A rental firm supplies night lighting to fire brigades, rescue teams and road crews. Its mast lights are slow to set up and need a trailer. It wants a small drone that hovers over the site as a floodlight, powered through a tether from the firm's existing ground units. Crews who have never seen the unit before will use it in rain, drop it on gravel and pull it about by its cable. The depot must be able to repair it with ordinary hand tools.

The ground unit has the stop button, and a battery that keeps the supply up for a landing if the mains fail. Its tethers end in a three-pole sealed cable connector, size 13, and a separate 3 mm aramid loop that takes the pull.

The maker assembles and tests in house. It buys from machine shops, foundries, moulders of plastics and rubber, composite laminators, sheet-metal and wire shops, extruders, printing bureaus and circuit-board makers.

| Need | Target or limit |
|---|---|
| Volume | 2,000 a year |
| Lamp power | 450 W, held through a shift on a 25 °C night |
| Supply at the aircraft | 340 V DC, at most 1,000 W |
| Tether | 28 m, 0.4 kg lifted; 100 N snatch |
| Hard landing | 50 N downward on any lamp housing |
| Mass without tether | at most 1.1 kg |
| Size ready to fly | within 550 x 550 x 120 mm, the case's bay |
| Rotor speed, for noise | at most 8,500 rpm |
| Weather | -20 to 50 °C, rain |
| Parts over 60 V DC | double insulated, or enclosed and earthed |
| Propeller change | on site, without tools |
| Cost to build | at most €650 |

# The design

**What has to be held up**

I budget 920 g for the aircraft. With 0.4 kg of tether that is 1.32 kg, or 12.9 N. Gusts and tether pull call for at least twice that in thrust. The landing case reaches further than the lamps: 50 N on a lamp unit of about 58 g is 860 m/s². The same jolt on 0.92 kg puts about 200 N on each of four feet.

**Four discs in a 550 mm bay**

Six rotors would be the usual answer to a failed motor. In this bay, with 15 mm between discs, they could be about 178 mm across. That gives about 18 % less disc area than four of 240 mm, for two more motors and controller stages. The cost limit speaks against them.

I put the four motors 180 mm from the middle on the diagonals. The discs then clear each other by about 14.6 mm and the aircraft spans 495 mm. Propellers of 267 mm would also fit, but would save only about a tenth of the induced power and need longer arms.

**Direct drive, and threads that tighten themselves**

Hovering takes about 0.05 N m at 5,500 rpm, or 29 W at each shaft. At 8,500 rpm the torque grows with the square of speed to 0.12 N m. A stock 2212 outrunner gives 0.08 N m lasting and 0.13 N m peak, so no gearing is needed if a test bears out the 0.12 N m. I estimate 8 N of thrust per rotor at that speed: 32 N in all, 2.5 times the weight. Two 684 bearings on 15 mm centres carry the shaft, and a clip under the lower one takes the thrust.

The propellers screw on by hand. Clockwise rotors have left-hand M6 threads and blue caps, the others right-hand threads and silver caps. Drive torque tightens both, and a propeller cannot go on the wrong motor. The blades are glass-filled nylon, moulded round a brass nut. Carbon blades would be stiffer, but this is a part that hirers break.

**Stopping 340 V at one box**

A single 48 V rail would be simpler, but a 920 rpm/V motor on 48 V would run toward 44,000 rpm, so it would need a special winding. I specify one potted converter with two outputs: 15 V at 45 A for the stock motors and 48 V at 10 A for the lamps.

The tail cable's sheath runs unbroken from the plug into the converter's potting, where the input fuse and earth bond also lie. Nothing else aboard carries more than 48 V. The plug's contacts have one plastic housing, so a rubber sleeve over it makes the second layer. A toothed clamp grips the sheath, and the aramid loop hangs on a separate steel eye, so the contacts carry no pull.

**450 W of light, and its heat**

One central lamp would put some 290 W of heat in one place, right over the tether. Three 150 W arrays in pods spread it. The pods hang 108 mm out at the front, left and right, between the rotors. Their centres lie 9 mm outside the discs, so they block little thrust but catch the edge of the wash.

Each pod is an A380 die casting with an extruded pin sink on its roof. Of 150 W, about 98 W is heat. I estimate 0.6 W/K for a pod, so 98 W would mean a rise of 163 K. Holding 65 °C on a 25 °C night would take 2.5 W/K, four times the sink. That is more area than the pod's roof has, and about 140 g more over three pods. With the small sink, a thermistor in each array has to turn its own channel down, to 60 % at 65 °C and to nothing at 80 °C, without software.

The pods hang on 8 x 1 mm aluminium tubes, held by a set screw at each end so that they can be changed.

**A frame that is also the rain cover**

Carbon plates and tubes would be light, but would still need covers for the boards, and hand fitting. Two moulded PC-ABS shells with 1.2 mm walls are frame and housing at once. If their moulds cost €60,000 and serve three years' output, that is €10 an aircraft. All their features draw vertically, so neither mould needs slides.

The body drains instead of being sealed. The open vents lie outboard of a dam across each arm. The dam stands 10 mm above the floor at a 5 mm drain, and the phase wires drop into a drip loop beyond it. The boards need varnish, which isn't in the model yet. A ribbed ASA cap on a sponge gasket covers the satellite receiver and the compass.

**The belly**

Converter and lamp driver lose about 40 W at full light. They sit on a finned aluminium lid over an air duct, with a 30 mm fan below. At an estimated 1.1 W/K the lid reaches 86 °C on a 50 °C day. That is too near the softening point of PC-ABS, so the lid rests on a carrier of flame-retardant glass-filled nylon and touches no shell. The converter lies aft and balances most of the front pod's moment.

The tether eye is a 3 mm stainless U-bolt under the middle, so a straight downward pull does not pitch the aircraft. As a simple beam over its 16 mm span, 100 N gives 400 N mm over 2.65 mm³, or 151 MPa, against about 205 MPa yield. The carrier hangs on four M3 screws that also hold the feet. The front pair is nearer the eye and takes 32 N each.

At a side pod, 50 N acts 66 mm from the tube's inner screw hole. Even with the full moment there, 3,290 N mm over 23.6 mm³ is 139 MPa, against some 240 MPa for 6061-T6. The nylon at the socket's root is closer to its limit: I estimate 82 MPa against about 100 MPa.

**Building it and opening it again**

The motors go onto the lower shell first. The belly is built and tested on the bench with its pods, wired, then raised through a hatch in the shell's floor and held by the foot screws. The board stack follows, with its plugs, then the finished top with 16 screws, and the propellers last. Service runs backwards: propellers and top off, power and signal leads unplugged, belly down. The pods then unplug, and their leads draw out through the tube sockets.

**Check against the brief**

- **Lamp power: missed.** 450 W lasts some 20 seconds from cold (52 J/K x 40 K / 98 W), as the lamps are already turned down at 65 °C. About 45 W a pod, 135 W in all, lasts on a 25 °C night. This is the design's main weakness. Each pod needs a 2.5 W/K sink, wider than its roof, and an array rated for 80 °C whose thermistor dims only above 75 °C, as the 64 °C such a sink would hold is an estimate.
- **Supply: not shown yet**, at 964 W on paper. The flight controller dims the lamps once the motors draw 30 A, when 450 W, 454 W and 60 W of losses add up to that. The losses are scaled up from the 40 W of a hover at full light, a load of about 600 W. Each further amp takes 15 W off the lamps. A threshold of 35 A would let the sum reach 1,044 W. The losses are estimates, and fan and boards aren't counted, so the input has to be measured and the threshold lowered if need be.
- **Tether: missed in a level pull, otherwise to be tested.** Lift has margin on paper at 920 g, but thrust stays at twice the weight only up to 1.23 kg without the tether. The eye holds 100 N straight down by calculation. Dragged level, each leg takes 50 N x 6 mm over 1.34 mm³ at the thread under its nut, or 224 MPa, so the eye needs thicker wire. The carrier's floor and the inserts need a proof pull.
- **Hard landing: to be tested**, because of the side sockets' roots. Nylon warmed by the lid is weaker than 100 MPa, so their hot strength has to be worked out first, as has that of the feet under 200 N.
- **Mass: missed with the changes it needs**, and met only as drawn, at 920 g. The parts as sized may come nearer 980 g, which still fits. The wider sinks make that 1,120 g, before the battery and guards below; the excess must be saved elsewhere or put to the buyer.
- **Size: met as drawn**, 495 x 495 x 108 mm with propellers turning. The guards still have to fit into the bay.
- **Rotor speed: to be tested.** The speed controller times each motor by its back EMF and holds it to 8,500 rpm, since 15 V would allow more.
- **Weather: to be tested**, in rain and at both ends of the range. The lid's 86 °C at full light is just over the 85 °C at which the lamps are shed, but on a 50 °C day the pods dim first: even with the wider sinks, full light would take them to 89 °C (50 + 98 / 2.5). About a quarter less light holds them near 79 °C and cuts the 40 W of losses to some 33 W, which puts the lid at 80 °C.
- **Parts over 60 V: met by construction.** The tail has core insulation and a sheath, and the converter is potted and earthed. The plug's own housing is a single layer, 2.25 mm thick round the contacts. The sleeve adds 2.95 mm of rubber between gland nut and coupling ring, and laps both. Ahead of it, the ring and the tether's half cover the housing.
- **Propeller change: met**, by hand.
- **Depot repair: met with hand tools except for the tail**, as screws, nuts and plugs hold pods, motors and boards. But a torn tail costs a converter, being potted into it, and the new tail's plug has to be soldered on; the buyer has to be asked about that.
- **Cost: not costed.** Stock motors, four rotors, moulded shells and nylon propellers serve it. The parts have to be priced against the €650, and assembly timed for 2,000 a year.

There is no battery aboard, so a parted tether or a failed converter means a fall. The ground unit's battery covers only a mains failure. The aircraft needs its own, enough to land from 28 m and live only in flight, so that the stop button still stops the rotors on the ground. The propellers have no guards. They need them, and the bay leaves 27 mm a side. Still to be worked out are the battery's cells, place and switching, how the guards stand on the arms so that a hand can't press them into the blades, and what both weigh.

**Open points**

The model that follows has no battery, no guards and only the small sinks with their 65 °C thermistors.

- Release waits for battery, guards, and the pods' sinks and thermistors, with the mass settled.
- It also waits for the boards' varnish, the thicker eye, the costing and the tests named above, made with all of these aboard.

design.py (build123d, millimetres) builds the pieces and their assembly, and ends with product, the parts list, where each made piece names the folder of its shop programs. Its other words: bodies: what moves as one, the first standing still; joins: how the copies of a body hold; joints: a tree, each at 0 in the pose drawn; cables: drawn only; order: each copy with the way it comes from, and how far; show: about six seconds of the product at work; in_place: wound, tied or threaded where it sits; yearly: how many are made in a year; spec: the ratings, loads, sizes and flows of such a product; drives: what moves each axis; tools: tool points with their payload; balances: it walks, flies, swims or balances. Part 1 of 3:

FILE: design.py
"""Tethered lighting quadcopter, 450 W: moulded X shell, four direct drives, three lamp pods."""

import functools
import math
from itertools import accumulate

from build123d import *


# ---- Airframe ----
ARM, PAD_R, SEAM = 180, 20.5, 64
ARM_ANGLES = (-45, 45, 135, 225)  # front right, rear right, rear left, front left
BACK = [(0, 81), (43, 81), (165, 73), (230, 73)]  # top of the upper shell: radius, height
BELLY = [(0, 45), (55, 45), (165, 58.5), (230, 58.5)]  # underside of the lower shell
# The seam in plan. The last two sizes of a row: how far the back and the belly stand in from it.
ARM_ROWS = [(63, 23.5, 9.5, 9), (74, 21, 9, 9), (88, 18.3, 8, 8.5), (103, 15.8, 7, 7.5), (120, 13.4, 6, 6.5),
            (136, 11.6, 5, 5.5), (148, 11.3, 5, 5), (157, 12.9, 4.8, 5), (165, 16, 4.5, 5)]  # along the arm, half width
PAD_INSETS = (4.2, 5)
NOSE = [(0, -61.5, 6.5, 7), (8, -60.5, 6.5, 7), (15, -58.3, 7, 7.5), (19.5, -57.2, 8, 8), (24, -58.2, 9, 9)]  # x, y
WAIST = [(56.5, -17, 9, 9), (53.8, -8.5, 7.5, 8.5), (53, 0, 7, 8.5), (53.8, 8.5, 7, 8.5), (56.5, 17, 8, 9)]
TAIL = [(41, 70, 6, 7), (36.5, 69.5, 4.5, 5), (33.5, 72.5, 3.5, 3.5), (30.5, 76.5, 3, 3), (25, 78.5, 3, 3), (13, 79, 3, 3), (0, 79, 3, 3)]
SHOULDER = [(-0.03, -0.3), (0, 0), (0.07, 0.3), (0.22, 0.58), (0.45, 0.8), (0.72, 0.93), (1, 1), (1.3, 1.06)]  # share of inset, of height
WALL, RIM, DRAFT = 1.2, 1.8, 1  # moulded wall, wall at the seam, degrees
LIP, LIP_H, LIP_PLAY = 0.8, 1.2, 0.2  # the lower shell's tongue in the upper shell's rebate; the play between any two mouldings
JOINT = SEAM + LIP_H  # where the screw bosses of both shells meet
MOTOR_HOLE = 31
DRAIN, RIB_DRAIN = 3, 5  # under each motor, and outboard of each rib, where rain from the vents gathers
VENTS, VENT_FIRST, VENT_PITCH, VENT_W, VENT_BLIND = 8, 98, 5.4, 1.4, 3  # the inner three are blind
VENT_LENGTHS = (6.5, 9.5)  # innermost, outermost
PANEL, PANEL_DEEP = [(93, 4.3), (139, 6), (149, 5.6)], 0.25  # sunk field round the vents: along the arm, half width
ARM_LINES, LINE_W = (PANEL[1][0], PANEL[2][0]), 0.6  # fine grooves over each arm's shoulders
ARM_SCREWS = [(86, -9), (86, 9), (153, 0)]  # along and across each arm
WAIST_SCREWS = (90, 27)  # spacing in x and y
TOWER_BORE, TOWER_FLOOR = 4.8, 1.6
DAM, LOWER_RIB, UPPER_RIBS, RIB = 102, 126, (86, 144), 0.9  # along each arm
DAM_TOP, LOWER_RIB_TOP = SEAM - 1.5, SEAM - 6.5
PILOT, CLEAR, BOSS = 1.8, 2.5, 4.6  # for 2.2 mm tapping screws
M2_CLEAR, M3_CLEAR = 2.4, 3.4
TUB_Z, TUB_W, TUB_L, TUB_Y, TUB_R, TUB_DRAFT = 35, 66, 120, 11, 9, 6  # belly tub at its floor
TUB_NOSE_DRAFT = 27  # its sides flare toward the nose
TUB_FLOOR, TUB_TOP = TUB_Z + WALL, 49.5
PEG_D, PEG_Z, PEGS = 2.6, TUB_Z - 1.5, (60.2, 94)  # they centre the carrier; the last: spacing in x and y
SPRUE_AT, SPRUE_D = (-35.2, 9.5), 3.6  # stub of the sprue: a rib on the tub's left side, behind the tube's socket
HATCH = [(22, -46.8), (22, -26.2), (30.2, -26.2), (30.2, 47), (22, 47), (22, 68.7)]  # in the tub's floor: the wired belly rises through it
TUB_RIB_AT, TUB_RIB_TOP = 2.2, 41  # two ribs tie each insert's boss to the wall

# ---- Cap ----
CAP_Z, DECK_Z = 81, 77  # the deck under the cap
CAP_EGG, COVER_EGG, FIELD_EGG = (-28, 26.5, 19.5, 48.5), (-23.5, 11, 20, 29), (-24.5, 4.5, 19.5, 22)  # nose: y, radius; rear: y, radius
CAP_RIBS, CAP_RIB_TOP, CAP_RIB_STEP, CAP_RIB_W, CAP_RIB_R = 6, 82.6, 0.9, 0.8, 1.1  # the width is a share of their pitch
WELL_IN, LEDGE_Z, LEDGE_W = 5, 86, 2.5
COVER_TOP, FIELD_TOP = 87.8, 89
CAP_SCREWS = [(-19, -18), (19, -18), (-31, 33), (31, 33)]
SEAL_IN, SEAL_W, SEAL_T, SEAL_SET = 1.9, 3, 1.5, 1  # sponge gasket under the rim: inset, width, free and squeezed
DECK_WINDOW, KERB = (-36, 16, 11), 2  # y, width, length; the upstand round it
COMPASS, COMPASS_Y, COMPASS_Z = (10, 10, 2.5), -18, 82.5  # on a pedestal, far from the motors' supply
DECK_SPRUE_Y, DECK_SPRUE_D = -7, 5  # stub of the sprue
GNSS_Y, GNSS_W, GNSS_T, PATCH_W, PATCH_T = 20, 34, 2.5, 25, 4
SHIELD_W, SHIELD_R, SHIELD_T = 46, 6, 0.3

# ---- Motor 2212 and propeller ----
MOTOR_Z, MOTOR_D, MOTOR_H, MOTOR_FOOT, MOTOR_FOOT_D = 64, 28, 25, 3.5, 25.6
MOTOR_HOLES = [(8, 0), (-8, 0), (0, 9.5), (0, -9.5)]  # M3 on the 16 x 19 cross
MOTOR_SEAT, MOTOR_BORE = 2.8, 6.2  # plastic under the screws' heads; their recesses
STATOR_D, STATOR_Z, STACK, TEETH, POLES, AIR_GAP, MAGNET_T = 22, 6.5, 12, 12, 14, 0.4, 1.5
STEM_D, SHAFT_D, BEARING_D, BEARING_RING, BEARING_W, BEARING_ZS = 10.6, 4, 9, 5.6, 4, (1.5, 16.5)  # bearings 684
CLIP_GROOVE, CLIP_D, CLIP_T = 3.2, 7, 0.6  # DIN 6799
BELL_Z, BELL_SLOTS, BELL_SLOT, BELL_SLOT_Z = 18.5, 6, (8, 2), 20.6
STUD_D, STUD_L, SEAT_D, SEAT_T = 6, 12, 12, 1  # M6
PROP_Z = MOTOR_Z + MOTOR_H
HUB_R, HUB_WAIST, HUB_DOME, HUB_H, HUB_FLOOR = 8.3, 7, 10, 15.3, 2.5
NUT_D, NUT_L, NUT_CHAMFER = 9, 9, 0.4
HUB_SEAT, HUB_GRIP, GATE_ROOM = 9, 0.1, 0.4  # the hub cap's seat, its interference before knurling, and the gap over the gate's scar
HUB_CAP_D, HUB_CAP_H, HUB_CAP_PLUG, HUB_CAP_EDGE = 12, 3.3, 3.1, 0.3
DIMPLE = 0.5  # depth of the drill point in the hub cap
# Blade: radius; leading edge across and up; trailing edge across and up; thickness. Its root swells into the hub.
BLADE = [(5.5, 4.6, 8.6, -5.2, 5.7, 7), (8, 5, 8.6, -6.8, 5.4, 5.6), (10, 5.4, 8.7, -8.2, 5.1, 3.8), (12.5, 5.9, 8.8, -9.9, 4.6, 3),
         (15, 6.5, 9, -11.6, 4, 2.8), (22, 8.3, 9.8, -16.4, 1.4, 2.4),
         (28, 9.5, 10.3, -19.2, -0.4, 2.2), (33, 9.9, 10.4, -20, -0.8, 2.1), (40, 9.8, 10.4, -19.4, -0.1, 2), (55, 9, 10.4, -16.1, 2.3, 1.8),
         (75, 7.8, 10.4, -12.4, 4.7, 1.6), (95, 6.5, 10.4, -9, 6.6, 1.3), (110, 5.6, 10.4, -6.7, 7.8, 1.15), (116, 5.2, 10.4, -5.6, 8.3, 1.1),
         (118.7, 4.4, 10.3, -4.3, 8.6, 1.05), (120, 2.6, 10, -2.4, 9, 1)]
CAMBER, CAMBER_FROM, BLADE_EDGE = 0.07, 22, 0.85  # share of the chord, in full from that radius; land at both edges
BLADE_ANGLES, BELL_ANGLES, HANDS = (93, 92, 73, 106), (12, 5, 13, 30), (-1, 1, -1, 1)  # hand 1 turns anticlockwise

# ---- Lamp pods ----
POD_OUT, POD_ANGLES = 108, (0, 180, -90)  # right, left, front
POD_L, POD_W, POD_TOP, POD_EDGE, POD_BOTTOM, POD_CHAMFER = 62, 42, 39, 32.2, 29.7, 4
POD_PANEL, POD_PANEL_DEEP = (37, 32, 3), 0.5
CAST_WALL, CAST_DRAFT, CAST_R = 1.6, 3, 0.5
CHAMBER, LAND, LAND_Z, LED_Z = (36, 24, 2.5), 3, 33.5, 36.5  # LED room, gasket land round it
LED, LED_FACE = (30, 22, 1.5), (19, 18)
GASKET_W, GASKET_T, GASKET_SET, LENS_T, LENS_PLAY = LAND + 0.1, 1, 0.8, 1.1, 0.6  # gaskets of 30 Shore A, free and squeezed
BEZEL_SCREWS, BEZEL_SEAT, BEZEL_FLOOR, BEZEL_TAP = (49, 13), 32.8, 1.5, (4, 4.8)  # the last: tapped and drilled depths
NECK_D, NECK_FROM, NECK_TO, SOCKET, WIRE_HOLE, WIRE_HOLE_Z = 11.5, -41.5, -29, 9, 3, 35.8
TUBE_D, TUBE_WALL, TUBE_PLAY, LEAD_IN = 8, 1, 0.2, 0.5
TUBE_END, POTTING_FROM, POTTING_L = 0.5, -29.5, 10  # room behind each end of a tube; silicone round the leads in the wire hole
LOCK_IN, LOCK_Z, LOCK_BOSS, LOCK_HOLE = SOCKET / 2, 27, 6.4, 2.4  # a locking screw in the middle of each socket
SET_SCREW, TUBE_SCREW, SET_TIP = 5, 6, 0.75  # ISO 4027 M3: lengths in pod and carrier, flat of the cone
SET_TIP_Z = TUB_Z - (TUBE_D - LOCK_HOLE + SET_TIP) / 2  # the cone sits in the tube's hole
FINS, FIN_T, FIN_PITCH, PINS, PIN_W, PIN_GAP, SINK_BASE, SINK_H = 7, 1.5, 5, 4, 5, 2, 3, 19.5
SINK_WEB = 1.2  # left under the cross cuts
SINK_L, SINK_W, SINK_Z = (FINS - 1) * FIN_PITCH + FIN_T, PINS * (PIN_W + PIN_GAP) - PIN_GAP, POD_TOP - POD_PANEL_DEEP
LED_SCREWS, SINK_LAND, SINK_TAP = (5 * FIN_PITCH, PIN_W + PIN_GAP), 4.8, (3.1, 3.7)  # blind, in a land between the outer pins; tapped and drilled depths
LENS_Z = LAND_Z - GASKET_SET - LENS_T

# ---- Carrier, feet and tail ----
TRAY_Z, BOX_Z, BOX_W, BOX_L, BOX_R = 29, 12, 35, 116, 3.5
BOX_FLOOR, BOX_FRONT, TRAY_FLOOR = BOX_Z + WALL, TUB_Y - BOX_L / 2, TRAY_Z + WALL
SOCKET_D, SOCKET_GAPS, SOCKET_END = 13, (2.7, 2.7, 1), 2  # tube sockets: off the tub, wall behind the tube
TUBE_STOP, TUBE_BOSS, TUBE_BOSS_Z = 3.3, 7, 26  # a flat in that wall stops the tube and lets the pod's plugs pass; boss of the set screw
GUSSET, GUSSET_AT, GUSSET_FOOT = 1.8, 4.5, 6  # under each socket: thickness, off its middle, length of its foot
FRONT_BEAM = (44, 3)  # the rim is thicker behind the front socket
SOCKET_ROOT, ROOT_LAP = 14, 2  # width of each socket's root, and how far it runs on past the socket's floor
TIE_X, TIE_T, TIE_TOP = -6.4, 1.6, 34  # a rib behind the front gusset ties the rim to the bulkhead
FEET, FOOT_D, FOOT_TOP, COLLAR_D = (52, 84), 11.5, 18, 13
FOOT_BORE, PAD_D, PAD_T = 7.6, 15.5, 3
PAD_HOLE = 4.2  # a driver reaches the screw through the pad
PAD_GRIP, PAD_BARBS, PAD_BARB_L, PAD_BARB = 0.6, 2, 2.2, 0.35  # the pad's plug: oversize; its barbs' count, length and height
INSERT_D, INSERT_L, INSERT_BOSS, INSERT_Z = 4, 4, 7.4, TUB_Z - 1  # M3 heat-set inserts
FOOT_SCREW = 12
FOOT_SEAT = INSERT_Z + INSERT_L - 0.5 - FOOT_SCREW
TAIL_D, TAIL_X, TAIL_Z = 6.5, 5, 20.5
TAIL_LOW, TAIL_BEND, TAIL_UP_Y, TAIL_SEAT, TAIL_NOTCH = 19, 20, 21, (6.8, 4), 7.6  # in the box it keeps its sheath, and turns up into the converter
GROMMET_HOLE, GROMMET_BORE, GROMMET_GROOVE, GROMMET_D, GROMMET_LIP = 10, 6, 1, 14, 2  # grommet 10 x 6 x 1, tight on the sheath
BULKHEAD_Y = -32  # front face of the wall between the clamp and the air duct
CLAMP_SCREWS, CLAMP_W, CLAMP_T, CLAMP_GAP = 13, 8, 2, 0.4
CLAMP_BITE, CLAMP_BRIDGE = 0.6, 2.6  # saddle and clamp each sink so far into the sheath; plastic over it
TOOTH_H, TOOTH_W, TOOTH_PITCH = 0.5, 1.2, 5.6  # two ribs in the saddle, and a tooth of the clamp between them
CLAMP_L, CLAMP_Y = CLAMP_SCREWS + 5.6, BULKHEAD_Y - CLAMP_W / 2 - LIP_PLAY
CORE_R, CORE_D, CORE_ANGLES = 1.1, 1.8, (180, 60, -60)  # plus, minus, earth
TAIL_LEADS, TAIL_BOW = (18, 24), (38, -82, 38)  # the tail's curve: its tangents at plug and carrier, and the point it bows toward; it bends at three diameters
PLUG_AT, PLUG_TURN, PLUG_RISE = (15, -123, 67), -127, 7  # the plug's cable end; degrees in plan and up
PLUG_NUT, PLUG_BODY, PLUG_RING, PLUG_NOSE = (16, 14), (13.5, 16), (19, 12), (11, 6)  # SP13: diameter, length
PLUG_L, PLUG_RIBS = sum(length for _, length in (PLUG_NUT, PLUG_BODY, PLUG_RING, PLUG_NOSE)), 10
CONTACT_D, CONTACT_R, CONTACT_FROM = 1.6, 2.3, 25  # three pins
GLAND, PLUG_COLLAR = (12, 7), 13  # the gland's thread M12 x 1 and its length; the collar that keeps the ring
SLEEVE_WALL, SLEEVE_LAPS = 1.5, (4, 3)  # rubber sleeve round the plug's body; how far it laps gland nut and coupling ring
FAN_Y, FAN_W, FAN_T, FAN_HOLES, FAN_HOLE, FAN_BORE, FAN_HUB = 42, 30, 10, 24, 3.2, 27.6, 16  # fan 30 x 30 x 10, under the converter
FAN_SCREW, FAN_CLEAR, GRILLE, SPOKE = 3.5, 3.9, (13.5, 8), 1.5  # outer and inner radius of the intake
FAN_NOTCH = (31, 3, 3.5)  # in the duct's left wall, for the fan's lead: y, width, depth
EYE_D, EYE_SPAN, EYE_BEND, EYE_Z, EYE_TOP = 3, 16, 4.5, 4.5, 20  # U-bolt under the middle, for the tether's strength member
EYE_THREAD, EYE_CHAMFER = 10.5, 0.4  # M3 on both legs
EYE_PAD, THIN_NUT, LOCK_NUT = 2.6, 1.5, (2.4, 4)  # the floor that it is bolted through; heights of ISO 4035 and ISO 10511 M3
BAFFLE_Y, BAFFLE_T, BAFFLE_TOP = 5.2, 1.6, 23.5  # two ribs across the box: they carry eye and gussets, and keep the air in the fins
EXHAUST, EXHAUST_YS, REAR_EXHAUST = (23, 3), (-25.5, -21, -16.5), 30  # slots in the box's floor; width of the opening behind the fins
SILL = 2.6  # the wall under that opening
BOX_DRAIN, BOX_DRAINS = 4, [(-11, -40), (9, -42.5), (0, 16), (0, 63)]

# ---- Electrics ----
COOLER_W, COOLER_L, COOLER_T = 43, 100, 2  # the lid of the carrier's air duct; it touches no PC-ABS
COOLER_FINS, COOLER_FIN, COOLER_PITCH, COOLER_DEEP = 12, 1, 2.5, 11
COOLER_BARE, COOLER_SLOT, COOLER_HOLE = 12, (9.525, 8, 24), 8  # no fins at the front; the tail's slot in them: width, y from and to; its hole
COOLER_Y, COOLER_TOP, COOLER_SPAN = BULKHEAD_Y + COOLER_L / 2, TUB_Z + COOLER_T, (COOLER_FINS - 1) * COOLER_PITCH + COOLER_FIN
BRICK, BRICK_Y, BRICK_SCREWS, BRICK_EAR, BRICK_RECESS = (43, 52, 14), 42, (37, 42), 3, 7.6  # the converter, with an ear in each corner
BUS_OUTLETS, FEED_OUTLETS, OUTLET_Z = (36, 32.2), (43, 45.5), 48.5  # its flying leads: y of the 15 V pair at the left, of the 48 V pairs at the right
WASHER, LOCK_WASHER = (7, 3.2, 0.5), (6.2, 3.1, 0.8)  # M3: ISO 7089, DIN 127 B
BOARD_T, THERMAL_T = 1.6, 0.5
DRIVER = [(18, -43), (18, -25.5), (29.5, -25.5), (29.5, 20), (22.3, 20), (22.3, 15)]  # right half of the lamp driver's outline
DRIVER_FRONT_SCREW, DRIVER_REAR_SCREW, THERMAL_L = (14.5, -29.5), (19, 10), 46
DRIVER_Z, DRIVER_TOP = COOLER_TOP + THERMAL_T, COOLER_TOP + THERMAL_T + BOARD_T
LAMP_XS, LAMP_PLUG_Y, PTC_PLUG_Y = (7.6, -7.6, 0), -37.5, -29.3  # each pod has its own two sockets on the lamp driver
FEED_AT, FAN_PLUG_AT, LINK_AT = (25.9, 20), (-25.9, 19.3), (-11.5, 9.2)  # mouths of the 48 V and fan sockets; socket of the link to the flight controller
NANO_PITCH, NANO_WALL, NANO_DEEP, NANO_GRIP, NANO_CATCH = 2.5, 0.5, 8.6, 6.9, 0.6  # Molex Nano-Fit: socket's wall and depth, plug beyond it, latch
FEED_PEG = (1.7, 3.2)  # holes for the 48 V socket's pegs: diameter, behind its mouth
XT60, XT60_GRIP, XT60_PIN, XT60_CUP = (15.5, 8.4, 18.2), 8.2, (3.5, 7), (4.6, 4.5)  # socket, plug beyond it, contacts, sleeved solder cups
GH_PITCH, GH_AXIS, GH_UPRIGHT = 1.25, 2, 7.3  # JST GH: pitch; height of the leads in a lying socket, and of an upright one with its plug
LINK_TWIST, FAN_TWIST = 175, 90  # degrees: the link joins pin 1 to pin 1, and the fan's red lead meets the 5 V pin
LAMP_PLUG_TOP = DRIVER_TOP + NANO_DEEP + NANO_GRIP
ESC_Z, ESC_MIDDLE, ESC_ARM, ESC_ARM_W, ESC_SCREW = 57.5, 70, 64, 32, (59, 12)
PHASE_PINS, PHASE_PITCH, BUS_PINS, BUS_PITCH = 56, 3.5, 26, 7.2  # MR30 along each arm, XT60 toward the tail
BUS_MOUTH, BUS_Z = BUS_PINS + 16.35, ESC_Z + BOARD_T + XT60[1] / 2
STACK_HOLES, DAMPER_D, DAMPER_H, DAMPER_STUD = 30.5, 7, 7, 6.5
FC_W, FC_Z = 46, ESC_Z + BOARD_T + DAMPER_H
FC_PLUGS = {"speed": (-90, 0), "satellite": (0, -5.5), "radio": (0, 6), "belly": (180, 0)}  # edge, place along it
BAROMETER_AT, FOAM = (8, 4), (7, 7, 3)
RADIO, RADIO_AT, RADIO_Z, TAPE_T = (8, 20, 3.5), (40.2, 0), BELLY[0][1] + WALL, 0.8


def on_arm(angle, along, across=0):
    c, s = math.cos(math.radians(angle)), math.sin(math.radians(angle))
    return along * c - across * s, along * s + across * c


def grid(spacing, y=0):
    return [(i * spacing[0] / 2, y + j * spacing[1] / 2) for i in (-1, 1) for j in (-1, 1)]


def both_sides(right):
    return [*right, *[(-x, y) for x, y in right[::-1]]]


def height(profile, r):
    (r0, z0), (r1, z1) = next(pair for pair in zip(profile, profile[1:]) if r <= pair[1][0])
    return z0 + (z1 - z0) * (r - r0) / (r1 - r0)


def lean(rise, degrees):
    return rise * math.tan(math.radians(degrees))


ARMS = [Rot(0, 0, a) for a in ARM_ANGLES]
MOTORS = [Pos(*on_arm(a, ARM), MOTOR_Z) * Rot(0, 0, a + 45) for a in ARM_ANGLES]
MOTOR_SCREWS = [tuple((m * Pos(*hole)).position)[:2] for m in MOTORS for hole in MOTOR_HOLES]
SHELL_SCREWS = [on_arm(a, *spot) for a in ARM_ANGLES for spot in ARM_SCREWS] + grid(WAIST_SCREWS)
ESC_SCREWS = grid([2 * v for v in on_arm(45, ESC_SCREW[0], -ESC_SCREW[1])])
TUB_WALLS = (TUB_W / 2, TUB_W / 2, TUB_L / 2 - TUB_Y)  # from the middle toward each pod
TUBE_FROM = [w + gap + SOCKET_END for w, gap in zip(TUB_WALLS, SOCKET_GAPS)]  # the sockets' floors
TUBE_TO = POD_OUT + NECK_FROM + SOCKET
TUBE_LOCKS = [on_arm(a, start + LOCK_IN) for a, start in zip(POD_ANGLES, TUBE_FROM)]
CLAMP_SPOTS = [(TAIL_X + s * CLAMP_SCREWS / 2, CLAMP_Y) for s in (-1, 1)]
FOOT_SPOTS, EYE_SPOTS = grid(FEET, TUB_Y), both_sides([(EYE_SPAN / 2, 0)])
BRICK_SPOTS, DRIVER_SPOTS = grid(BRICK_SCREWS, BRICK_Y), both_sides([DRIVER_FRONT_SCREW, DRIVER_REAR_SCREW])
COOLER_HOLES = [(M3_CLEAR, BRICK_SPOTS), (CLEAR, DRIVER_SPOTS), (COOLER_HOLE, [(0, TAIL_UP_Y)])]


def post(d, tip, root, draft=DRAFT, mode=Mode.ADD):
    """A round boss or core pin from height root to height tip, d across at its tip."""
    radii = (d / 2 + lean(abs(tip - root), draft), d / 2)
    with Locations((0, 0, (tip + root) / 2)):
        if draft:
            Cone(*radii[:: 1 if tip > root else -1], abs(tip - root), mode=mode)
        else:
            Cylinder(d / 2, abs(tip - root), mode=mode)


def plate(width, length, radius, z, at=(0, 0)):
    with BuildSketch(Plane.XY.offset(z)) as outline:
        with Locations(at):
            RectangleRounded(width, length, radius)
    return outline.sketch


def rounded(points, radius, z):
    with BuildSketch(Plane.XY.offset(z)) as outline:
        Polygon(*points, align=None)
        fillet(outline.vertices(), radius)
    return outline.sketch


def egg(sizes, z, inset=0):
    """Two circles and their tangents."""
    y0, r0, y1, r1 = sizes[0], sizes[1] - inset, sizes[2], sizes[3] - inset
    s = (r1 - r0) / (y1 - y0)
    (a, b), (c, d) = ((r * math.sqrt(1 - s * s), y - r * s) for y, r in ((y0, r0), (y1, r1)))
    with BuildSketch(Plane.XY.offset(z)) as outline:
        with BuildLine():
            ThreePointArc((-a, b), (0, y0 - r0), (a, b))
            Line((a, b), (c, d))
            ThreePointArc((c, d), (0, y1 + r1), (-c, d))
            Line((-c, d), (-a, b))
        make_face()
    return outline.sketch


def cap_egg(share):
    """Outlines from the cap's rim (0) to the cover's (1)."""
    return [a + (b - a) * share for a, b in zip(CAP_EGG, COVER_EGG)]


def turned(*profile):
    """A half section for revolving about z."""
    with BuildSketch(Plane.XZ) as section:
        Polygon(*profile, align=None)
    return section.sketch


# ---- The skin of the airframe ----
@functools.cache
def seam_line():
    """The seam's rows all round, their points and inward normals, and the run along them."""
    flank = ARM_ROWS + [(ARM + PAD_R * math.cos(math.radians(a)), PAD_R * math.sin(math.radians(a)), *PAD_INSETS) for a in (112.5, 90, 67.5, 45, 22.5)]
    arm = [(r, -w, *rest) for r, w, *rest in flank] + [(ARM + PAD_R, 0, *PAD_INSETS)] + flank[::-1]
    front, rear = ([(*on_arm(angle, r, w), *rest) for r, w, *rest in arm] for angle in ARM_ANGLES[:2])
    right = NOSE + front + WAIST + rear[:-2] + TAIL
    rows = right + [(-x, *rest) for x, *rest in right[-2:0:-1]]
    points = [Vector(x, y) for x, y, *_ in rows]
    before, after = points[-1:] + points, points[1:] + points[:1]
    inward = [Vector(0, 0, 1).cross((p - a) / (p - a).length ** 2 + (b - p) / (b - p).length ** 2).normalized() for a, p, b in zip(before, points, after)]
    return rows, points, inward, [0, *accumulate((b - a).length for a, b in zip(points, after))]


def contour(points):
    """A closed curve through one point for each row of the seam, in eight arcs that meet on the lines of symmetry."""
    rows, _, _, run = seam_line()
    knots = [k for k, (x, y, *_) in enumerate(rows) if min(abs(x), abs(y), abs(abs(x) - abs(y))) < 1e-6] + [len(rows)]
    ring = points + points[:2]
    way = lambda k: (ring[k + 1] - points[k - 1]).normalized() * (ring[k + 1] - ring[k]).length / (run[k % len(rows) + 1] - run[k % len(rows)])
    return Wire([Edge.make_spline(ring[i:j + 1], [way(i), way(j)], parameters=run[i:j + 1], scale=False) for i, j in zip(knots, knots[1:])])


@functools.cache
def hull(side, rim=0.0, wall=0.0, past=0.0):
    """The body above (1) or below (-1) the seam; with rim and wall, the room in it, which may reach past the seam."""
    rows, points, inward, _ = seam_line()
    profile = [(r, z - side * wall) for r, z in (BACK if side > 0 else BELLY)]
    insets = [row[2 if side > 0 else 3] for row in rows]
    rises = [height(profile, (p + n * i).length) - SEAM for p, n, i in zip(points, inward, insets)]
    flank = Shell.make_loft([contour([p + n * (rim + a * (i - rim)) + Vector(0, 0, SEAM + b * h) for p, n, i, h in zip(points, inward, insets, rises)])
                             for a, b in SHOULDER])
    with BuildPart() as disc:
        revolve(turned((0, SEAM - side * past), (profile[-1][0], SEAM - side * past), *profile[::-1]), Axis.Z)
    return min(disc.part.solid().split(flank, keep=Keep.ALL), key=lambda s: s.volume)


def lip(inset, high):
    _, points, inward, _ = seam_line()
    return Solid.make_loft([contour([p + n * (inset + lean(z, 3)) + Vector(0, 0, SEAM + z) for p, n in zip(points, inward)]) for z in (0, high)], ruled=True)


def arm_ribs(places, tip, root):
    """Ribs across each arm."""
    with BuildPart() as ribs:
        with BuildSketch(Plane.XZ):
            for r in places:
                foot = RIB / 2 + lean(abs(tip - root), DRAFT / 2)
                Polygon((r - RIB / 2, tip), (r + RIB / 2, tip), (r + foot, root), (r - foot, root), align=None)
        extrude(amount=ARM_ROWS[0][1], both=True)
    return [arm * rib for arm in ARMS for rib in ribs.solids()]


def vent_field():
    """What is sunk into one arm's back: the panel and its slots."""
    with BuildPart() as field:
        with BuildSketch(Plane.XY.offset(SEAM)) as panel:
            Polygon(*[(r, -w) for r, w in PANEL], *PANEL[::-1], align=None)
            fillet(panel.vertices().group_by(Axis.X)[0], 2)
        extrude(amount=CAP_Z - SEAM)
        revolve(turned((0, SEAM), (ARM, SEAM), *[(r, height(BACK, r) - PANEL_DEEP) for r in (ARM, BACK[2][0], BACK[1][0], 0)]), Axis.Z, mode=Mode.SUBTRACT)
        for k in range(VENTS):
            r, length = VENT_FIRST + k * VENT_PITCH, VENT_LENGTHS[0] + (VENT_LENGTHS[1] - VENT_LENGTHS[0]) * k / (VENTS - 1)
            deep = 2 * PANEL_DEEP if k < VENT_BLIND else 2 * WALL
            extrude(plate(VENT_W, length, VENT_W / 3, height(BACK, r) + 0.2, (r, 0)), -deep - 0.2, taper=3)
    return field.part


@functools.cache
def upper_skin():
    with BuildPart() as lines:
        with Locations(*[arm * Pos(r, 0, SEAM + 2) for arm in ARMS for r in ARM_LINES]):
            with GridLocations(0, 2 * PANEL[1][1] + 11, 1, 2):
                Box(LINE_W, 10, CAP_Z - SEAM, align=(Align.CENTER, Align.CENTER, Align.MIN))
        add(hull(1, PANEL_DEEP, PANEL_DEEP), mode=Mode.SUBTRACT)
    with BuildPart() as skin:
        add(hull(1))
        loft([egg(CAP_EGG, CAP_Z - 2.6, -2), egg(CAP_EGG, CAP_Z, -0.3)], ruled=True)  # collar under the cap
        extrude(egg(CAP_EGG, CAP_Z, WELL_IN), DECK_Z - CAP_Z, taper=2 * DRAFT, mode=Mode.SUBTRACT)
        extrude(egg(CAP_EGG, CAP_Z, SEAL_IN - 0.3), -SEAL_SET, taper=3, mode=Mode.SUBTRACT)  # the gasket's seat
        extrude(plate(COMPASS[0] + WALL, COMPASS[1] + WALL, 2, DECK_Z, (0, COMPASS_Y)), COMPASS_Z - DECK_Z, taper=DRAFT)
        extrude(plate(DECK_WINDOW[1] + 2 * WALL, DECK_WINDOW[2] + 2 * WALL, 3 + WALL, DECK_Z, (0, DECK_WINDOW[0])), KERB, taper=DRAFT)
        with Locations((0, DECK_SPRUE_Y)):
            post(DECK_SPRUE_D, COMPASS_Z, DECK_Z)
        add([arm * vent_field() for arm in ARMS] + lines.solids(), mode=Mode.SUBTRACT)
        with Locations(*[on_arm(a, ARM) for a in ARM_ANGLES]):
            post(MOTOR_HOLE, BACK[-1][1] - 3, BACK[-1][1] + 2, 3, Mode.SUBTRACT)
        with Locations(*CAP_SCREWS):
            post(CLEAR, DECK_Z - 2 * WALL, DECK_Z, mode=Mode.SUBTRACT)
        extrude(plate(*DECK_WINDOW[1:], 3, DECK_Z + KERB, (0, DECK_WINDOW[0])), -KERB - 2 * WALL, taper=3, mode=Mode.SUBTRACT)
    return skin.part


@functools.cache
def upper_room():
    with BuildPart() as room:
        add(hull(1, RIM, WALL))
        add(lip(LIP, LIP_H + LIP_PLAY))
        extrude(egg(CAP_EGG, CAP_Z, WELL_IN - WALL), DECK_Z - WALL - CAP_Z, taper=2 * DRAFT, mode=Mode.SUBTRACT)
        extrude(egg(CAP_EGG, CAP_Z, SEAL_IN - 0.3 - WALL), -SEAL_SET - WALL, taper=3, mode=Mode.SUBTRACT)
        extrude(plate(COMPASS[0] - WALL, COMPASS[1] - WALL, 2 - WALL, DECK_Z - WALL, (0, COMPASS_Y)), COMPASS_Z - DECK_Z, taper=DRAFT)
        add(arm_ribs(UPPER_RIBS, JOINT + 4, CAP_Z), mode=Mode.SUBTRACT)
        with Locations(*SHELL_SCREWS):
            post(BOSS, JOINT, CAP_Z, DRAFT / 2, Mode.SUBTRACT)
        with BuildPart(mode=Mode.ADD):
            for spot in SHELL_SCREWS:
                with Locations(spot):
                    post(PILOT - 0.1, min(height(BACK, math.hypot(*spot)) - WALL - 0.2, JOINT + 10), JOINT, DRAFT / 2)
    return room.part


def make_upper_shell():
    with BuildPart() as shell:
        add(upper_skin())
        add(upper_room(), mode=Mode.SUBTRACT)
    return shell.part


def tub_outline(z, inset=0.0):
    flare, nose = (lean(z - TUB_Z, angle) - inset for angle in (TUB_DRAFT, TUB_NOSE_DRAFT))
    right = [(TUB_W / 2 + nose, TUB_Y - TUB_L / 2 - flare), (TUB_W / 2 + flare, TUB_Y + TUB_L / 2 + flare)]
    return rounded(both_sides(right), TUB_R + flare, z)


@functools.cache
def lower_skin():
    with BuildPart() as tub:
        loft([tub_outline(TUB_Z), tub_outline(TUB_TOP)], ruled=True)
        with Locations(*FOOT_SPOTS):
            post(INSERT_BOSS, INSERT_Z, TUB_Z)
        with Locations(SPRUE_AT):
            post(SPRUE_D, PEG_Z, TUB_TOP)
        with Locations(*grid(PEGS, TUB_Y)):
            post(PEG_D, PEG_Z, TUB_Z, 5)
        extrude(rounded(both_sides(HATCH), 1.5, TUB_Z), 2 * WALL, taper=3, mode=Mode.SUBTRACT)
    with BuildPart() as skin:
        add(hull(-1))
        add(tub.part)
    return skin.part


@functools.cache
def lower_room():
    with BuildPart() as bosses:
        with Locations(*SHELL_SCREWS):
            post(TOWER_BORE + 2, JOINT, BELLY[0][1], DRAFT / 2)
        with Locations(*MOTOR_SCREWS):
            post(MOTOR_BORE + 2 * WALL, MOTOR_Z, BELLY[-1][1])
        with BuildSketch(Plane.XY.offset(BELLY[-1][1])):  # a ring ties each motor's four bosses
            with Locations(*[on_arm(a, ARM) for a in ARM_ANGLES]):
                Circle(MOTOR_HOLES[0][0] + WALL)
                Circle(MOTOR_HOLES[0][0], mode=Mode.SUBTRACT)
        extrude(amount=WALL + 2.5)
        with Locations(*ESC_SCREWS):
            post(BOSS, ESC_Z, BELLY[0][1], DRAFT / 2)
        with Locations(*FOOT_SPOTS):
            post(INSERT_BOSS, INSERT_Z + INSERT_L, TUB_Z)
        with BuildSketch(Plane.XY.offset(TUB_RIB_TOP)):
            with Locations(*grid((TUB_W, FEET[1]), TUB_Y)):
                with GridLocations(0, 2 * TUB_RIB_AT, 1, 2):
                    Rectangle(TUB_W - FEET[0] - INSERT_D, RIB)
        extrude(amount=TUB_Z - TUB_RIB_TOP, taper=-DRAFT)
        add(arm_ribs([DAM], DAM_TOP, BELLY[0][1]) + arm_ribs([LOWER_RIB], LOWER_RIB_TOP, BELLY[0][1]))
    with BuildPart() as room:
        add(hull(-1, RIM, WALL, LIP_H))
        loft([tub_outline(z, WALL + 0.1) for z in (TUB_FLOOR, TUB_TOP + WALL)], ruled=True)
        add(bosses.part, mode=Mode.SUBTRACT)
    return room.part


def lower_holes():
    """The holes that open downward."""
    with BuildPart() as holes:
        for r in (rib + RIB + RIB_DRAIN / 2 for rib in (DAM, LOWER_RIB)):
            with Locations(*[on_arm(a, r) for a in ARM_ANGLES]):
                post(RIB_DRAIN, height(BELLY, r) + 2 * WALL, height(BELLY, r) - WALL)
        add(lower_room(), mode=Mode.SUBTRACT)
        with Locations(*SHELL_SCREWS):
            post(TOWER_BORE, JOINT - TOWER_FLOOR, BELLY[0][1] - 1, DRAFT / 2)
            post(CLEAR, JOINT, JOINT - TOWER_FLOOR)
        with Locations(*MOTOR_SCREWS):
            post(MOTOR_BORE, MOTOR_Z - MOTOR_SEAT, BELLY[-1][1])
            post(M3_CLEAR, MOTOR_Z, MOTOR_Z - MOTOR_SEAT)
        with Locations(*[on_arm(a, ARM) for a in ARM_ANGLES]):
            post(DRAIN, BELLY[-1][1] + WALL, BELLY[-1][1])
        with Locations(*FOOT_SPOTS):
            post(INSERT_D, INSERT_Z + INSERT_L, INSERT_Z, 0)
    return holes.part


def lower_pilots():
    """The holes that open upward."""
    with BuildPart() as pilots:
        with Locations(*ESC_SCREWS):
            post(PILOT - 0.1, ESC_Z - 9, ESC_Z, DRAFT / 2)
    return pilots.part


def make_lower_shell():
    with BuildPart() as shell:
        add(lower_skin())
        add(lip(LIP + LIP_PLAY, LIP_H))
        add(lower_room(), mode=Mode.SUBTRACT)
        add([lower_holes(), lower_pilots()], mode=Mode.SUBTRACT)
    return shell.part


def make_cap():
    top = CAP_RIB_TOP + (CAP_RIBS - 1) * CAP_RIB_STEP
    skirt = WELL_IN + LIP_PLAY
    with BuildPart() as cap:
        loft([egg(CAP_EGG, CAP_Z, 0.6), egg(CAP_EGG, CAP_Z + 0.3, 0.6), egg(cap_egg(0.99), top - 0.7)], ruled=True)
        for k in range(CAP_RIBS):
            crest = CAP_RIB_TOP + k * CAP_RIB_STEP
            with BuildPart():
                extrude(egg(cap_egg(k / CAP_RIBS), CAP_Z), crest - CAP_Z)
                extrude(egg(cap_egg((k + CAP_RIB_W) / CAP_RIBS), CAP_Z), crest - CAP_Z, mode=Mode.SUBTRACT)
                fillet(edges().group_by(Axis.Z)[-1], CAP_RIB_R)
        extrude(egg(CAP_EGG, CAP_Z, skirt), -1.5, taper=3)
        loft([egg(CAP_EGG, CAP_Z - 1.5, skirt + WALL), egg(CAP_EGG, CAP_Z + 0.4, skirt + WALL + 0.1), egg(cap_egg(1), LEDGE_Z - WALL),
              egg(COVER_EGG, LEDGE_Z - WALL + 0.2, LEDGE_W), egg(COVER_EGG, top, LEDGE_W + 0.1)], ruled=True, mode=Mode.SUBTRACT)
        extrude(egg(COVER_EGG, LEDGE_Z, -LIP_PLAY), top - LEDGE_Z, mode=Mode.SUBTRACT)
        with Locations(*CAP_SCREWS):
            post(BOSS, DECK_Z, LEDGE_Z - 1.6)
            post(PILOT, DECK_Z + 6, DECK_Z, 0, Mode.SUBTRACT)
    return cap.part


def make_cap_gasket():
    with BuildPart() as gasket:
        extrude(egg(CAP_EGG, 0, SEAL_IN), SEAL_T)
        extrude(egg(CAP_EGG, 0, SEAL_IN + SEAL_W), SEAL_T, mode=Mode.SUBTRACT)
    return gasket.part


def make_antenna_cover():
    skirt = LEDGE_W + LIP_PLAY + 0.1
    with BuildPart() as cover:
        extrude(egg(COVER_EGG, LEDGE_Z), COVER_TOP - LEDGE_Z)
        fillet(cover.edges().group_by(Axis.Z)[-1], 1)
        loft([egg(FIELD_EGG, COVER_TOP, -2.2), egg(FIELD_EGG, FIELD_TOP)], ruled=True)
        fillet(cover.edges().group_by(Axis.Z)[-1], 2)
        extrude(egg(COVER_EGG, LEDGE_Z, skirt), -1.2, taper=3)
        loft([egg(COVER_EGG, LEDGE_Z - 1.2, skirt + WALL), egg(COVER_EGG, COVER_TOP - WALL - 0.1, skirt + WALL + 0.1), egg(FIELD_EGG, FIELD_TOP - WALL, 0.5)],
             ruled=True, mode=Mode.SUBTRACT)
    return cover.part


def make_shield():
    with BuildPart() as foil:
        extrude(plate(SHIELD_W, SHIELD_W, SHIELD_R, 0), SHIELD_T)
    return foil.part


# ---- Propellers ----
def camber_line(row, hand, lift=0.0, swell=0.0):
    """Points across a blade from its leading edge: the middle of the section, or lifted to one of its faces."""
    r, y0, z0, y1, z1, thick = row
    crown = CAMBER * math.hypot(y1 - y0, z1 - z0) * min(1, (r / CAMBER_FROM) ** 2)
    shape = ((0, 0), (0.08, 0.6), (0.3, 1), (0.55, 0.85), (0.8, 0.45), (1, 0))  # share of the chord, of the thickness
    return [Vector(r, hand * (y0 + (y1 - y0) * s), z0 + (z1 - z0) * s + 4 * crown * s * (1 - s) + lift + swell * t * (thick - BLADE_EDGE) / 2) for s, t in shape]


def blade_curve(points):
    return Edge.make_spline(points, parameters=[0, 0.12, 0.33, 0.56, 0.8, 1])


@functools.cache
def propeller(hand):
    sections = []
    for row in BLADE:
        back, face = (camber_line(row, hand, s * BLADE_EDGE / 2, s) for s in (1, -1))
        sections.append(Wire([blade_curve(back), Edge.make_line(back[-1], face[-1]), blade_curve(face).reversed(), Edge.make_line(face[0], back[0])]))
    blade = Solid.make_loft(sections)
    with BuildPart() as prop:
        with BuildSketch(Plane.XZ):
            with BuildLine():
                side = Polyline((0, 0), (HUB_R - lean(HUB_WAIST, 1.5), 0), (HUB_R, HUB_WAIST), (HUB_R - lean(HUB_DOME - HUB_WAIST, 1.5), HUB_DOME))
                TangentArc(side @ 1, (HUB_CAP_D / 2, HUB_H), tangent=side % 1)
                Polyline((HUB_CAP_D / 2, HUB_H), (0, HUB_H), (0, 0))
            make_face()
        revolve(axis=Axis.Z)
        with PolarLocations(0, 2):
            add(blade)
        post(HUB_SEAT, HUB_H + GATE_ROOM - HUB_CAP_PLUG, HUB_H, 0, Mode.SUBTRACT)
        post(STUD_D + 0.3, HUB_FLOOR + NUT_L, HUB_H, mode=Mode.SUBTRACT)
        post(STUD_D + 0.3, HUB_FLOOR, 0, mode=Mode.SUBTRACT)
        add(Pos(0, 0, HUB_FLOOR) * nut_blank(), mode=Mode.SUBTRACT)  # the nut is moulded in
    return prop.part


def make_propeller_ccw():
    return propeller(1)


def make_propeller_cw():
    return propeller(-1)


def nut_blank():
    with BuildPart() as blank:
        post(NUT_D, NUT_L, 0, 0)
        chamfer(blank.edges().filter_by(GeomType.CIRCLE), NUT_CHAMFER)
    return blank.part


def make_hub_nut():
    """Knurled outside, M6 inside: right-hand for the anticlockwise propellers, left-hand for the others."""
    with BuildPart() as nut:
        add(nut_blank())
        post(STUD_D, NUT_L, 0, 0, Mode.SUBTRACT)
    return nut.part


def make_hub_cap():
    """Its plug is knurled, and bites into the hub."""
    r, plug, c = HUB_CAP_D / 2, (HUB_SEAT + HUB_GRIP) / 2, HUB_CAP_EDGE
    with BuildPart() as cap:
        with BuildSketch(Plane.XZ):
            with BuildLine():
                Polyline((0, HUB_CAP_H), (0, -HUB_CAP_PLUG), (plug - c, -HUB_CAP_PLUG), (plug, c - HUB_CAP_PLUG), (plug, 0), (r, 0), (r, c))
                TangentArc((0, HUB_CAP_H), (r, c), tangent=(1, 0))
            make_face()
        revolve(axis=Axis.Z)
        revolve(turned((0, HUB_CAP_H - DIMPLE), (lean(DIMPLE, 59), HUB_CAP_H), (0, HUB_CAP_H)), Axis.Z, mode=Mode.SUBTRACT)
    return cap.part


# ---- The bought motor ----
def make_motor_base():
    top = BEARING_ZS[1] + BEARING_W
    with BuildPart() as base:
        with BuildSketch():
            Circle(MOTOR_FOOT_D / 2)
            with PolarLocations(MOTOR_FOOT_D / 2, 4, 45):
                Circle(4.4, mode=Mode.SUBTRACT)  # air and leads pass between the four arms
            with Locations(*MOTOR_HOLES):
                Circle(1.5, mode=Mode.SUBTRACT)
        extrude(amount=MOTOR_FOOT)
        post(STEM_D, top, 0, 0)
        post(BEARING_D - 1.2, top, 0, 0, Mode.SUBTRACT)
        post(BEARING_D, BEARING_ZS[0] + BEARING_W, 0, 0, Mode.SUBTRACT)
        post(BEARING_D, BEARING_ZS[1], top, 0, Mode.SUBTRACT)
    return base.part


def make_motor_stator():
    with BuildPart() as stator:
        with BuildSketch(Plane.XY.offset(STATOR_Z)):
            Circle(STATOR_D / 2)
            Circle(STATOR_D / 2 - 0.8, mode=Mode.SUBTRACT)
            with PolarLocations(STATOR_D / 2, TEETH, 180 / TEETH):
                Rectangle(3, 1.4, mode=Mode.SUBTRACT)
            with PolarLocations(STATOR_D * 0.375, TEETH):
                Rectangle(4.6, 1.6)
            Circle(STEM_D / 2 + 1.2)
            Circle(STEM_D / 2, mode=Mode.SUBTRACT)
        extrude(amount=STACK)
    return stator.part


def make_motor_coils():
    inner, outer = STEM_D / 2 + 1.5, STATOR_D / 2 - 1.1
    with BuildPart() as coil:
        with BuildSketch(Plane.YZ.offset(inner)):
            with Locations((0, STATOR_Z + STACK / 2)):
                RectangleRounded(3.4, STACK + 3, 1.4)
                Rectangle(1.6, STACK, mode=Mode.SUBTRACT)
        extrude(amount=outer - inner)
    with BuildPart() as coils:
        with PolarLocations(0, TEETH):
            add(coil.part)
        revolve(turned((inner + 1, STATOR_Z - 2), (outer - 0.5, STATOR_Z - 2), (outer - 0.5, STATOR_Z - 1), (inner + 1, STATOR_Z - 1)), Axis.Z)  # the links between the coils
    return coils.part


def make_motor_magnet_ring():
    bore = STATOR_D / 2 + AIR_GAP
    with BuildPart() as ring:
        post(MOTOR_D, BELL_Z, STATOR_Z - 1.5, 0)
        chamfer(ring.edges().group_by(Axis.Z)[-1], 0.2)
        post(2 * (bore + MAGNET_T), BELL_Z, 0, 0, Mode.SUBTRACT)
        with BuildSketch(Plane.XY.offset(STATOR_Z)):
            with PolarLocations(bore + MAGNET_T / 2 + 0.05, POLES):
                Rectangle(MAGNET_T + 0.1, 4)
        extrude(amount=STACK)
    return ring.part


def make_motor_bell():
    r, top, hub = MOTOR_D / 2, MOTOR_H - SEAT_T, BEARING_ZS[1] + BEARING_W
    with BuildPart() as bell:
        revolve(turned((r - 1.1, BELL_Z), (r - 0.2, BELL_Z), (r, BELL_Z + 0.2), (r, top - 1.1), (r - 0.5, top - 0.6), (SEAT_D / 2, top),
                       (SHAFT_D / 2, top), (SHAFT_D / 2, hub), (BEARING_RING / 2, hub), (SEAT_D / 2, top - 1.7), (r - 1.1, top - 1.9)), Axis.Z)
        for k in range(BELL_SLOTS):
            with BuildSketch(Plane.YZ.rotated((0, 0, k * 360 / BELL_SLOTS)).offset(r - 3)):
                with Locations((0, BELL_SLOT_Z)):
                    SlotOverall(*BELL_SLOT)
            extrude(amount=4, mode=Mode.SUBTRACT)
    return bell.part


def make_motor_shaft():
    with BuildPart() as shaft:
        post(STUD_D, MOTOR_H + STUD_L, MOTOR_H, 0)
        chamfer(shaft.edges().group_by(Axis.Z)[-1], 0.6)
        post(SEAT_D, MOTOR_H, MOTOR_H - SEAT_T, 0)
        post(SHAFT_D, MOTOR_H, BEARING_ZS[0], 0)
        post(CLIP_GROOVE, BEARING_ZS[0], BEARING_ZS[0] - CLIP_T - 0.05, 0)
        post(SHAFT_D, BEARING_ZS[0] - CLIP_T - 0.05, 0.1, 0)
    return shaft.part


def ring(outer, inner, high):
    with BuildPart() as part:
        post(outer, high, 0, 0)
        post(inner, high, 0, 0, Mode.SUBTRACT)
    return part.part


def make_bearing_outer():
    return ring(BEARING_D, BEARING_RING + 0.2, BEARING_W)


def make_bearing_inner():
    return ring(BEARING_RING, SHAFT_D, BEARING_W)


def make_shaft_clip():
    with BuildPart() as clip:
        add(ring(CLIP_D, CLIP_GROOVE, CLIP_T))
        with Locations((CLIP_D / 2, 0)):
            Box(CLIP_D, CLIP_GROOVE - 0.5, 3 * CLIP_T, mode=Mode.SUBTRACT)
    return clip.part


# ---- Lamp pods; x points away from the airframe ----
def stadium(z, inset=0.0):
    with BuildSketch(Plane.XY.offset(z)) as outline:
        SlotOverall(POD_L - 2 * inset, POD_W - 2 * inset)
    return outline.sketch


def window(z, grow=0.0):
    return plate(CHAMBER[0] + 2 * grow, CHAMBER[1] + 2 * grow, CHAMBER[2] + grow, z)


def along_tube(start, z=TUB_Z):
    return Plane((start, 0, z), x_dir=(0, 1, 0), z_dir=(1, 0, 0))


def drilled(d, depth):
    """A drill's hole from z = 0 along +z, with its 118 degree point."""
    with BuildPart() as hole:
        revolve(turned((0, 0), (d / 2, 0), (d / 2, depth), (0, depth + lean(d / 2, 31))), Axis.Z)
    return hole.part

def pod_casting():
    with BuildPart() as body:
        extrude(stadium(TUB_Z), POD_TOP - TUB_Z, taper=CAST_DRAFT)
        fillet(body.edges().group_by(Axis.Z)[-1], 0.9)
        extrude(plate(*POD_PANEL, POD_TOP), -POD_PANEL_DEEP, taper=30, mode=Mode.SUBTRACT)
        extrude(stadium(TUB_Z, CAST_WALL + 0.4), LED_Z + 0.4 - TUB_Z, taper=CAST_DRAFT, mode=Mode.SUBTRACT)
        extrude(window(LED_Z + 0.4, GASKET_W), LAND_Z - LED_Z - 0.4, taper=CAST_DRAFT)
        fillet(body.edges().filter_by_position(Axis.Z, LED_Z + 0.3, LED_Z + 0.5), CAST_R)
        extrude(plate(-NECK_TO - CHAMBER[0] / 2 + 2, WIRE_HOLE + 2.6, 0.5, LED_Z + 0.4, ((NECK_TO - CHAMBER[0] / 2) / 2, 0)), LAND_Z - LED_Z - 0.4, taper=CAST_DRAFT)
        with BuildPart(mode=Mode.SUBTRACT):
            extrude(window(LAND_Z), LED_Z - LAND_Z, taper=CAST_DRAFT)
            fillet(edges().group_by(Axis.Z)[-1], CAST_R)
        with Locations(*grid(BEZEL_SCREWS)):
            post(4.6, BEZEL_SEAT, LED_Z + 0.4, CAST_DRAFT)
        with Locations(along_tube(0).location):
            post(NECK_D, NECK_FROM, NECK_TO, 0)
        with Locations((NECK_FROM + LOCK_IN, 0)):
            post(LOCK_BOSS, LOCK_Z, TUB_Z - 3, CAST_DRAFT)
    return body.part


def make_pod_body():
    with BuildPart() as body:
        add(pod_casting())
        add(along_tube(NECK_FROM) * drilled(TUBE_D + TUBE_PLAY, SOCKET), mode=Mode.SUBTRACT)
        with Locations(along_tube(NECK_FROM).location):
            post(TUBE_D + TUBE_PLAY, LEAD_IN, 0, 45, Mode.SUBTRACT)
        add(along_tube(NECK_FROM, WIRE_HOLE_Z) * drilled(WIRE_HOLE, -NECK_FROM - CHAMBER[0] / 2 + 1), mode=Mode.SUBTRACT)
        with Locations((NECK_FROM + LOCK_IN, 0)):
            post(3, TUB_Z, LOCK_Z, 0, Mode.SUBTRACT)  # M3
        with Locations(*[(x, y, BEZEL_SEAT) for x, y in grid(BEZEL_SCREWS)]):
            post(2, BEZEL_TAP[0], 0, 0, Mode.SUBTRACT)  # M2
            add(drilled(1.6, BEZEL_TAP[1]), mode=Mode.SUBTRACT)
        with Locations(*grid(LED_SCREWS)):
            post(M2_CLEAR, POD_TOP, LED_Z, 0, Mode.SUBTRACT)
    return body.part


def neck_notch():
    """Where the bezel clears the pod's neck."""
    with BuildPart() as notch:
        extrude(plate(6, NECK_D + 0.6, 0.5, TUB_Z, (NECK_TO + 0.4 - 3, 0)), POD_BOTTOM - TUB_Z, taper=4)
    return notch.part


def make_bezel():
    seat = LENS_Z - GASKET_SET
    with BuildPart() as bezel:
        loft([stadium(TUB_Z), stadium(POD_EDGE, lean(TUB_Z - POD_EDGE, CAST_DRAFT)), stadium(POD_BOTTOM, POD_CHAMFER)], ruled=True)
        for outline, deep in ((stadium(TUB_Z, CAST_WALL), BEZEL_SEAT - TUB_Z), (window(BEZEL_SEAT, LAND + LENS_PLAY), seat - BEZEL_SEAT)):
            with BuildPart(mode=Mode.SUBTRACT):
                extrude(outline, deep, taper=CAST_DRAFT)
                fillet(edges().group_by(Axis.Z)[0], CAST_R)
        extrude(window(POD_BOTTOM, 0.3), seat - POD_BOTTOM, taper=15, mode=Mode.SUBTRACT)
        with Locations(*grid(BEZEL_SCREWS)):
            post(4.4, BEZEL_SEAT - BEZEL_FLOOR, POD_BOTTOM, CAST_DRAFT, Mode.SUBTRACT)
            post(2.5, BEZEL_SEAT, BEZEL_SEAT - BEZEL_FLOOR, CAST_DRAFT, Mode.SUBTRACT)
        add(neck_notch(), mode=Mode.SUBTRACT)
    return bezel.part


def sink_profile():
    """The extruded section across x, with its base on z = 0."""
    roots, points = [0, SINK_LAND, *[SINK_BASE] * (FINS - 3), SINK_LAND, 0], []
    for k in range(FINS):
        x = -SINK_L / 2 + k * FIN_PITCH
        points += [(x, roots[k]), (x, SINK_H), (x + FIN_T, SINK_H), (x + FIN_T, roots[k + 1])]
    return points


def make_heat_sink():
    with BuildPart() as sink:
        extrude(turned(*sink_profile()), SINK_W / 2, both=True)
        with Locations((0, 0, SINK_WEB)):
            with GridLocations(0, PIN_W + PIN_GAP, 1, PINS - 1):
                Box(SINK_L, PIN_GAP, SINK_H, align=(Align.CENTER, Align.CENTER, Align.MIN), mode=Mode.SUBTRACT)
        with Locations(*grid(LED_SCREWS)):
            post(2, SINK_TAP[0], 0, 0, Mode.SUBTRACT)  # M2
            add(drilled(1.6, SINK_TAP[1]), mode=Mode.SUBTRACT)
    return sink.part


def make_led():
    with BuildPart() as led:
        extrude(plate(*LED[:2], 1, 0), -LED[2])
        extrude(plate(*LED_FACE, 1.5, -LED[2]), -0.5)
        with Locations(*grid(LED_SCREWS)):
            post(M2_CLEAR, 0, -LED[2], 0, Mode.SUBTRACT)
    return led.part


def make_lens():
    with BuildPart() as lens:
        extrude(window(0, LAND), LENS_T)
    return lens.part


def make_gasket():
    with BuildPart() as gasket:
        extrude(window(0, GASKET_W), GASKET_T)
        extrude(window(0), GASKET_T, mode=Mode.SUBTRACT)
    return gasket.part


def make_potting():
    with BuildPart() as plug:
        with Locations(along_tube(POTTING_FROM, WIRE_HOLE_Z).location):
            post(WIRE_HOLE, POTTING_L, 0, 0)
    return plug.part


def pod_tube(start):
    length, lock = TUBE_TO - start - 2 * TUBE_END, LOCK_IN - TUBE_END
    with BuildPart() as tube:
        with Locations(along_tube(0, 0).location):
            post(TUBE_D, length, 0, 0)
            post(TUBE_D - 2 * TUBE_WALL, length, 0, 0, Mode.SUBTRACT)
        with Locations((lock, 0), (length - lock, 0)):
            post(LOCK_HOLE, 0, -TUBE_D, 0, Mode.SUBTRACT)
    return tube.part


def make_side_tube():
    return pod_tube(TUBE_FROM[0])


def make_front_tube():
    return pod_tube(TUBE_FROM[2])


# ---- Belly carrier and feet ----
def gusset(box_wall, mouth, across):
    """From the foot of the box's wall up to the mouth of a socket along x."""
    top = TUB_Z - SOCKET_D / 2 + 4
    with BuildPart() as web:
        with BuildSketch(Plane.XY.offset(BOX_Z)):
            with Locations((box_wall - 2.5, across)):
                Rectangle(mouth - box_wall, GUSSET, align=(Align.MIN, Align.CENTER))
        extrude(amount=top - BOX_Z, taper=-DRAFT / 2)
        extrude(turned((box_wall + GUSSET_FOOT, BOX_Z), (mouth, BOX_Z), (mouth, top - 2.5)), SOCKET_D, both=True, mode=Mode.SUBTRACT)
    return web.part


def carrier_skin():
    with BuildPart() as skin:
        extrude(plate(TUB_W, TUB_L, TUB_R, TUB_Z, (0, TUB_Y)), TRAY_Z - TUB_Z, taper=TUB_DRAFT)
        extrude(plate(BOX_W, BOX_L, BOX_R, TRAY_Z, (0, TUB_Y)), BOX_Z - TRAY_Z, taper=DRAFT)
        fillet(skin.edges().group_by(Axis.Z)[0], 1.5)
        with Locations(*FOOT_SPOTS):
            post(COLLAR_D, FOOT_TOP + LIP_PLAY, TRAY_Z)
        for angle, wall, start in zip(POD_ANGLES, TUB_WALLS, TUBE_FROM):
            with Locations(Rot(0, 0, angle) * along_tube(0).location):
                post(SOCKET_D, start + SOCKET, start - SOCKET_END, 0)
            inner, outer = wall - 2.5, start + ROOT_LAP  # root of the socket, under the tub's edge
            extrude(Rot(0, 0, angle) * plate(outer - inner, SOCKET_ROOT, 0.4, TUB_Z, ((inner + outer) / 2, 0)), TRAY_Z - TUB_Z, taper=DRAFT)
        with Locations(*TUBE_LOCKS):
            post(TUBE_BOSS, TUBE_BOSS_Z, TUB_Z - 3)
        add([Rot(0, 0, angle) * gusset(BOX_W / 2, TUBE_FROM[0] + SOCKET, side * GUSSET_AT) for angle in POD_ANGLES[:2] for side in (-1, 1)])
        add(Rot(0, 0, POD_ANGLES[2]) * gusset(-BOX_FRONT, TUBE_FROM[2] + SOCKET, -GUSSET_AT))  # the tail enters on the other side
    return skin.part


def tooth(y, sink):
    """A ridge across the tail's groove, at y. It rises from below to sink under the axis, or hangs from above if sink is negative."""
    root = math.copysign(TAIL_D / 2, sink)
    with BuildPart() as ridge:
        extrude(plate(TAIL_D, TOOTH_W, 0.1, -sink, (0, y)), sink - root, taper=-10)
    return ridge.part


def tail_notch(x, y, z):
    """The tail's way through a wall across the box, open upward."""
    r, flare = TAIL_NOTCH / 2, lean(TUB_Z - z, DRAFT)
    with BuildPart() as notch:
        with BuildSketch(Plane.XZ.offset(-y)):
            with BuildLine():
                Polyline((x + r, z), (x + r + flare, TUB_Z), (x - r - flare, TUB_Z), (x - r, z))
                ThreePointArc((x - r, z), (x, z - r), (x + r, z))
            make_face()
        extrude(amount=BAFFLE_T, both=True)
    return notch.part
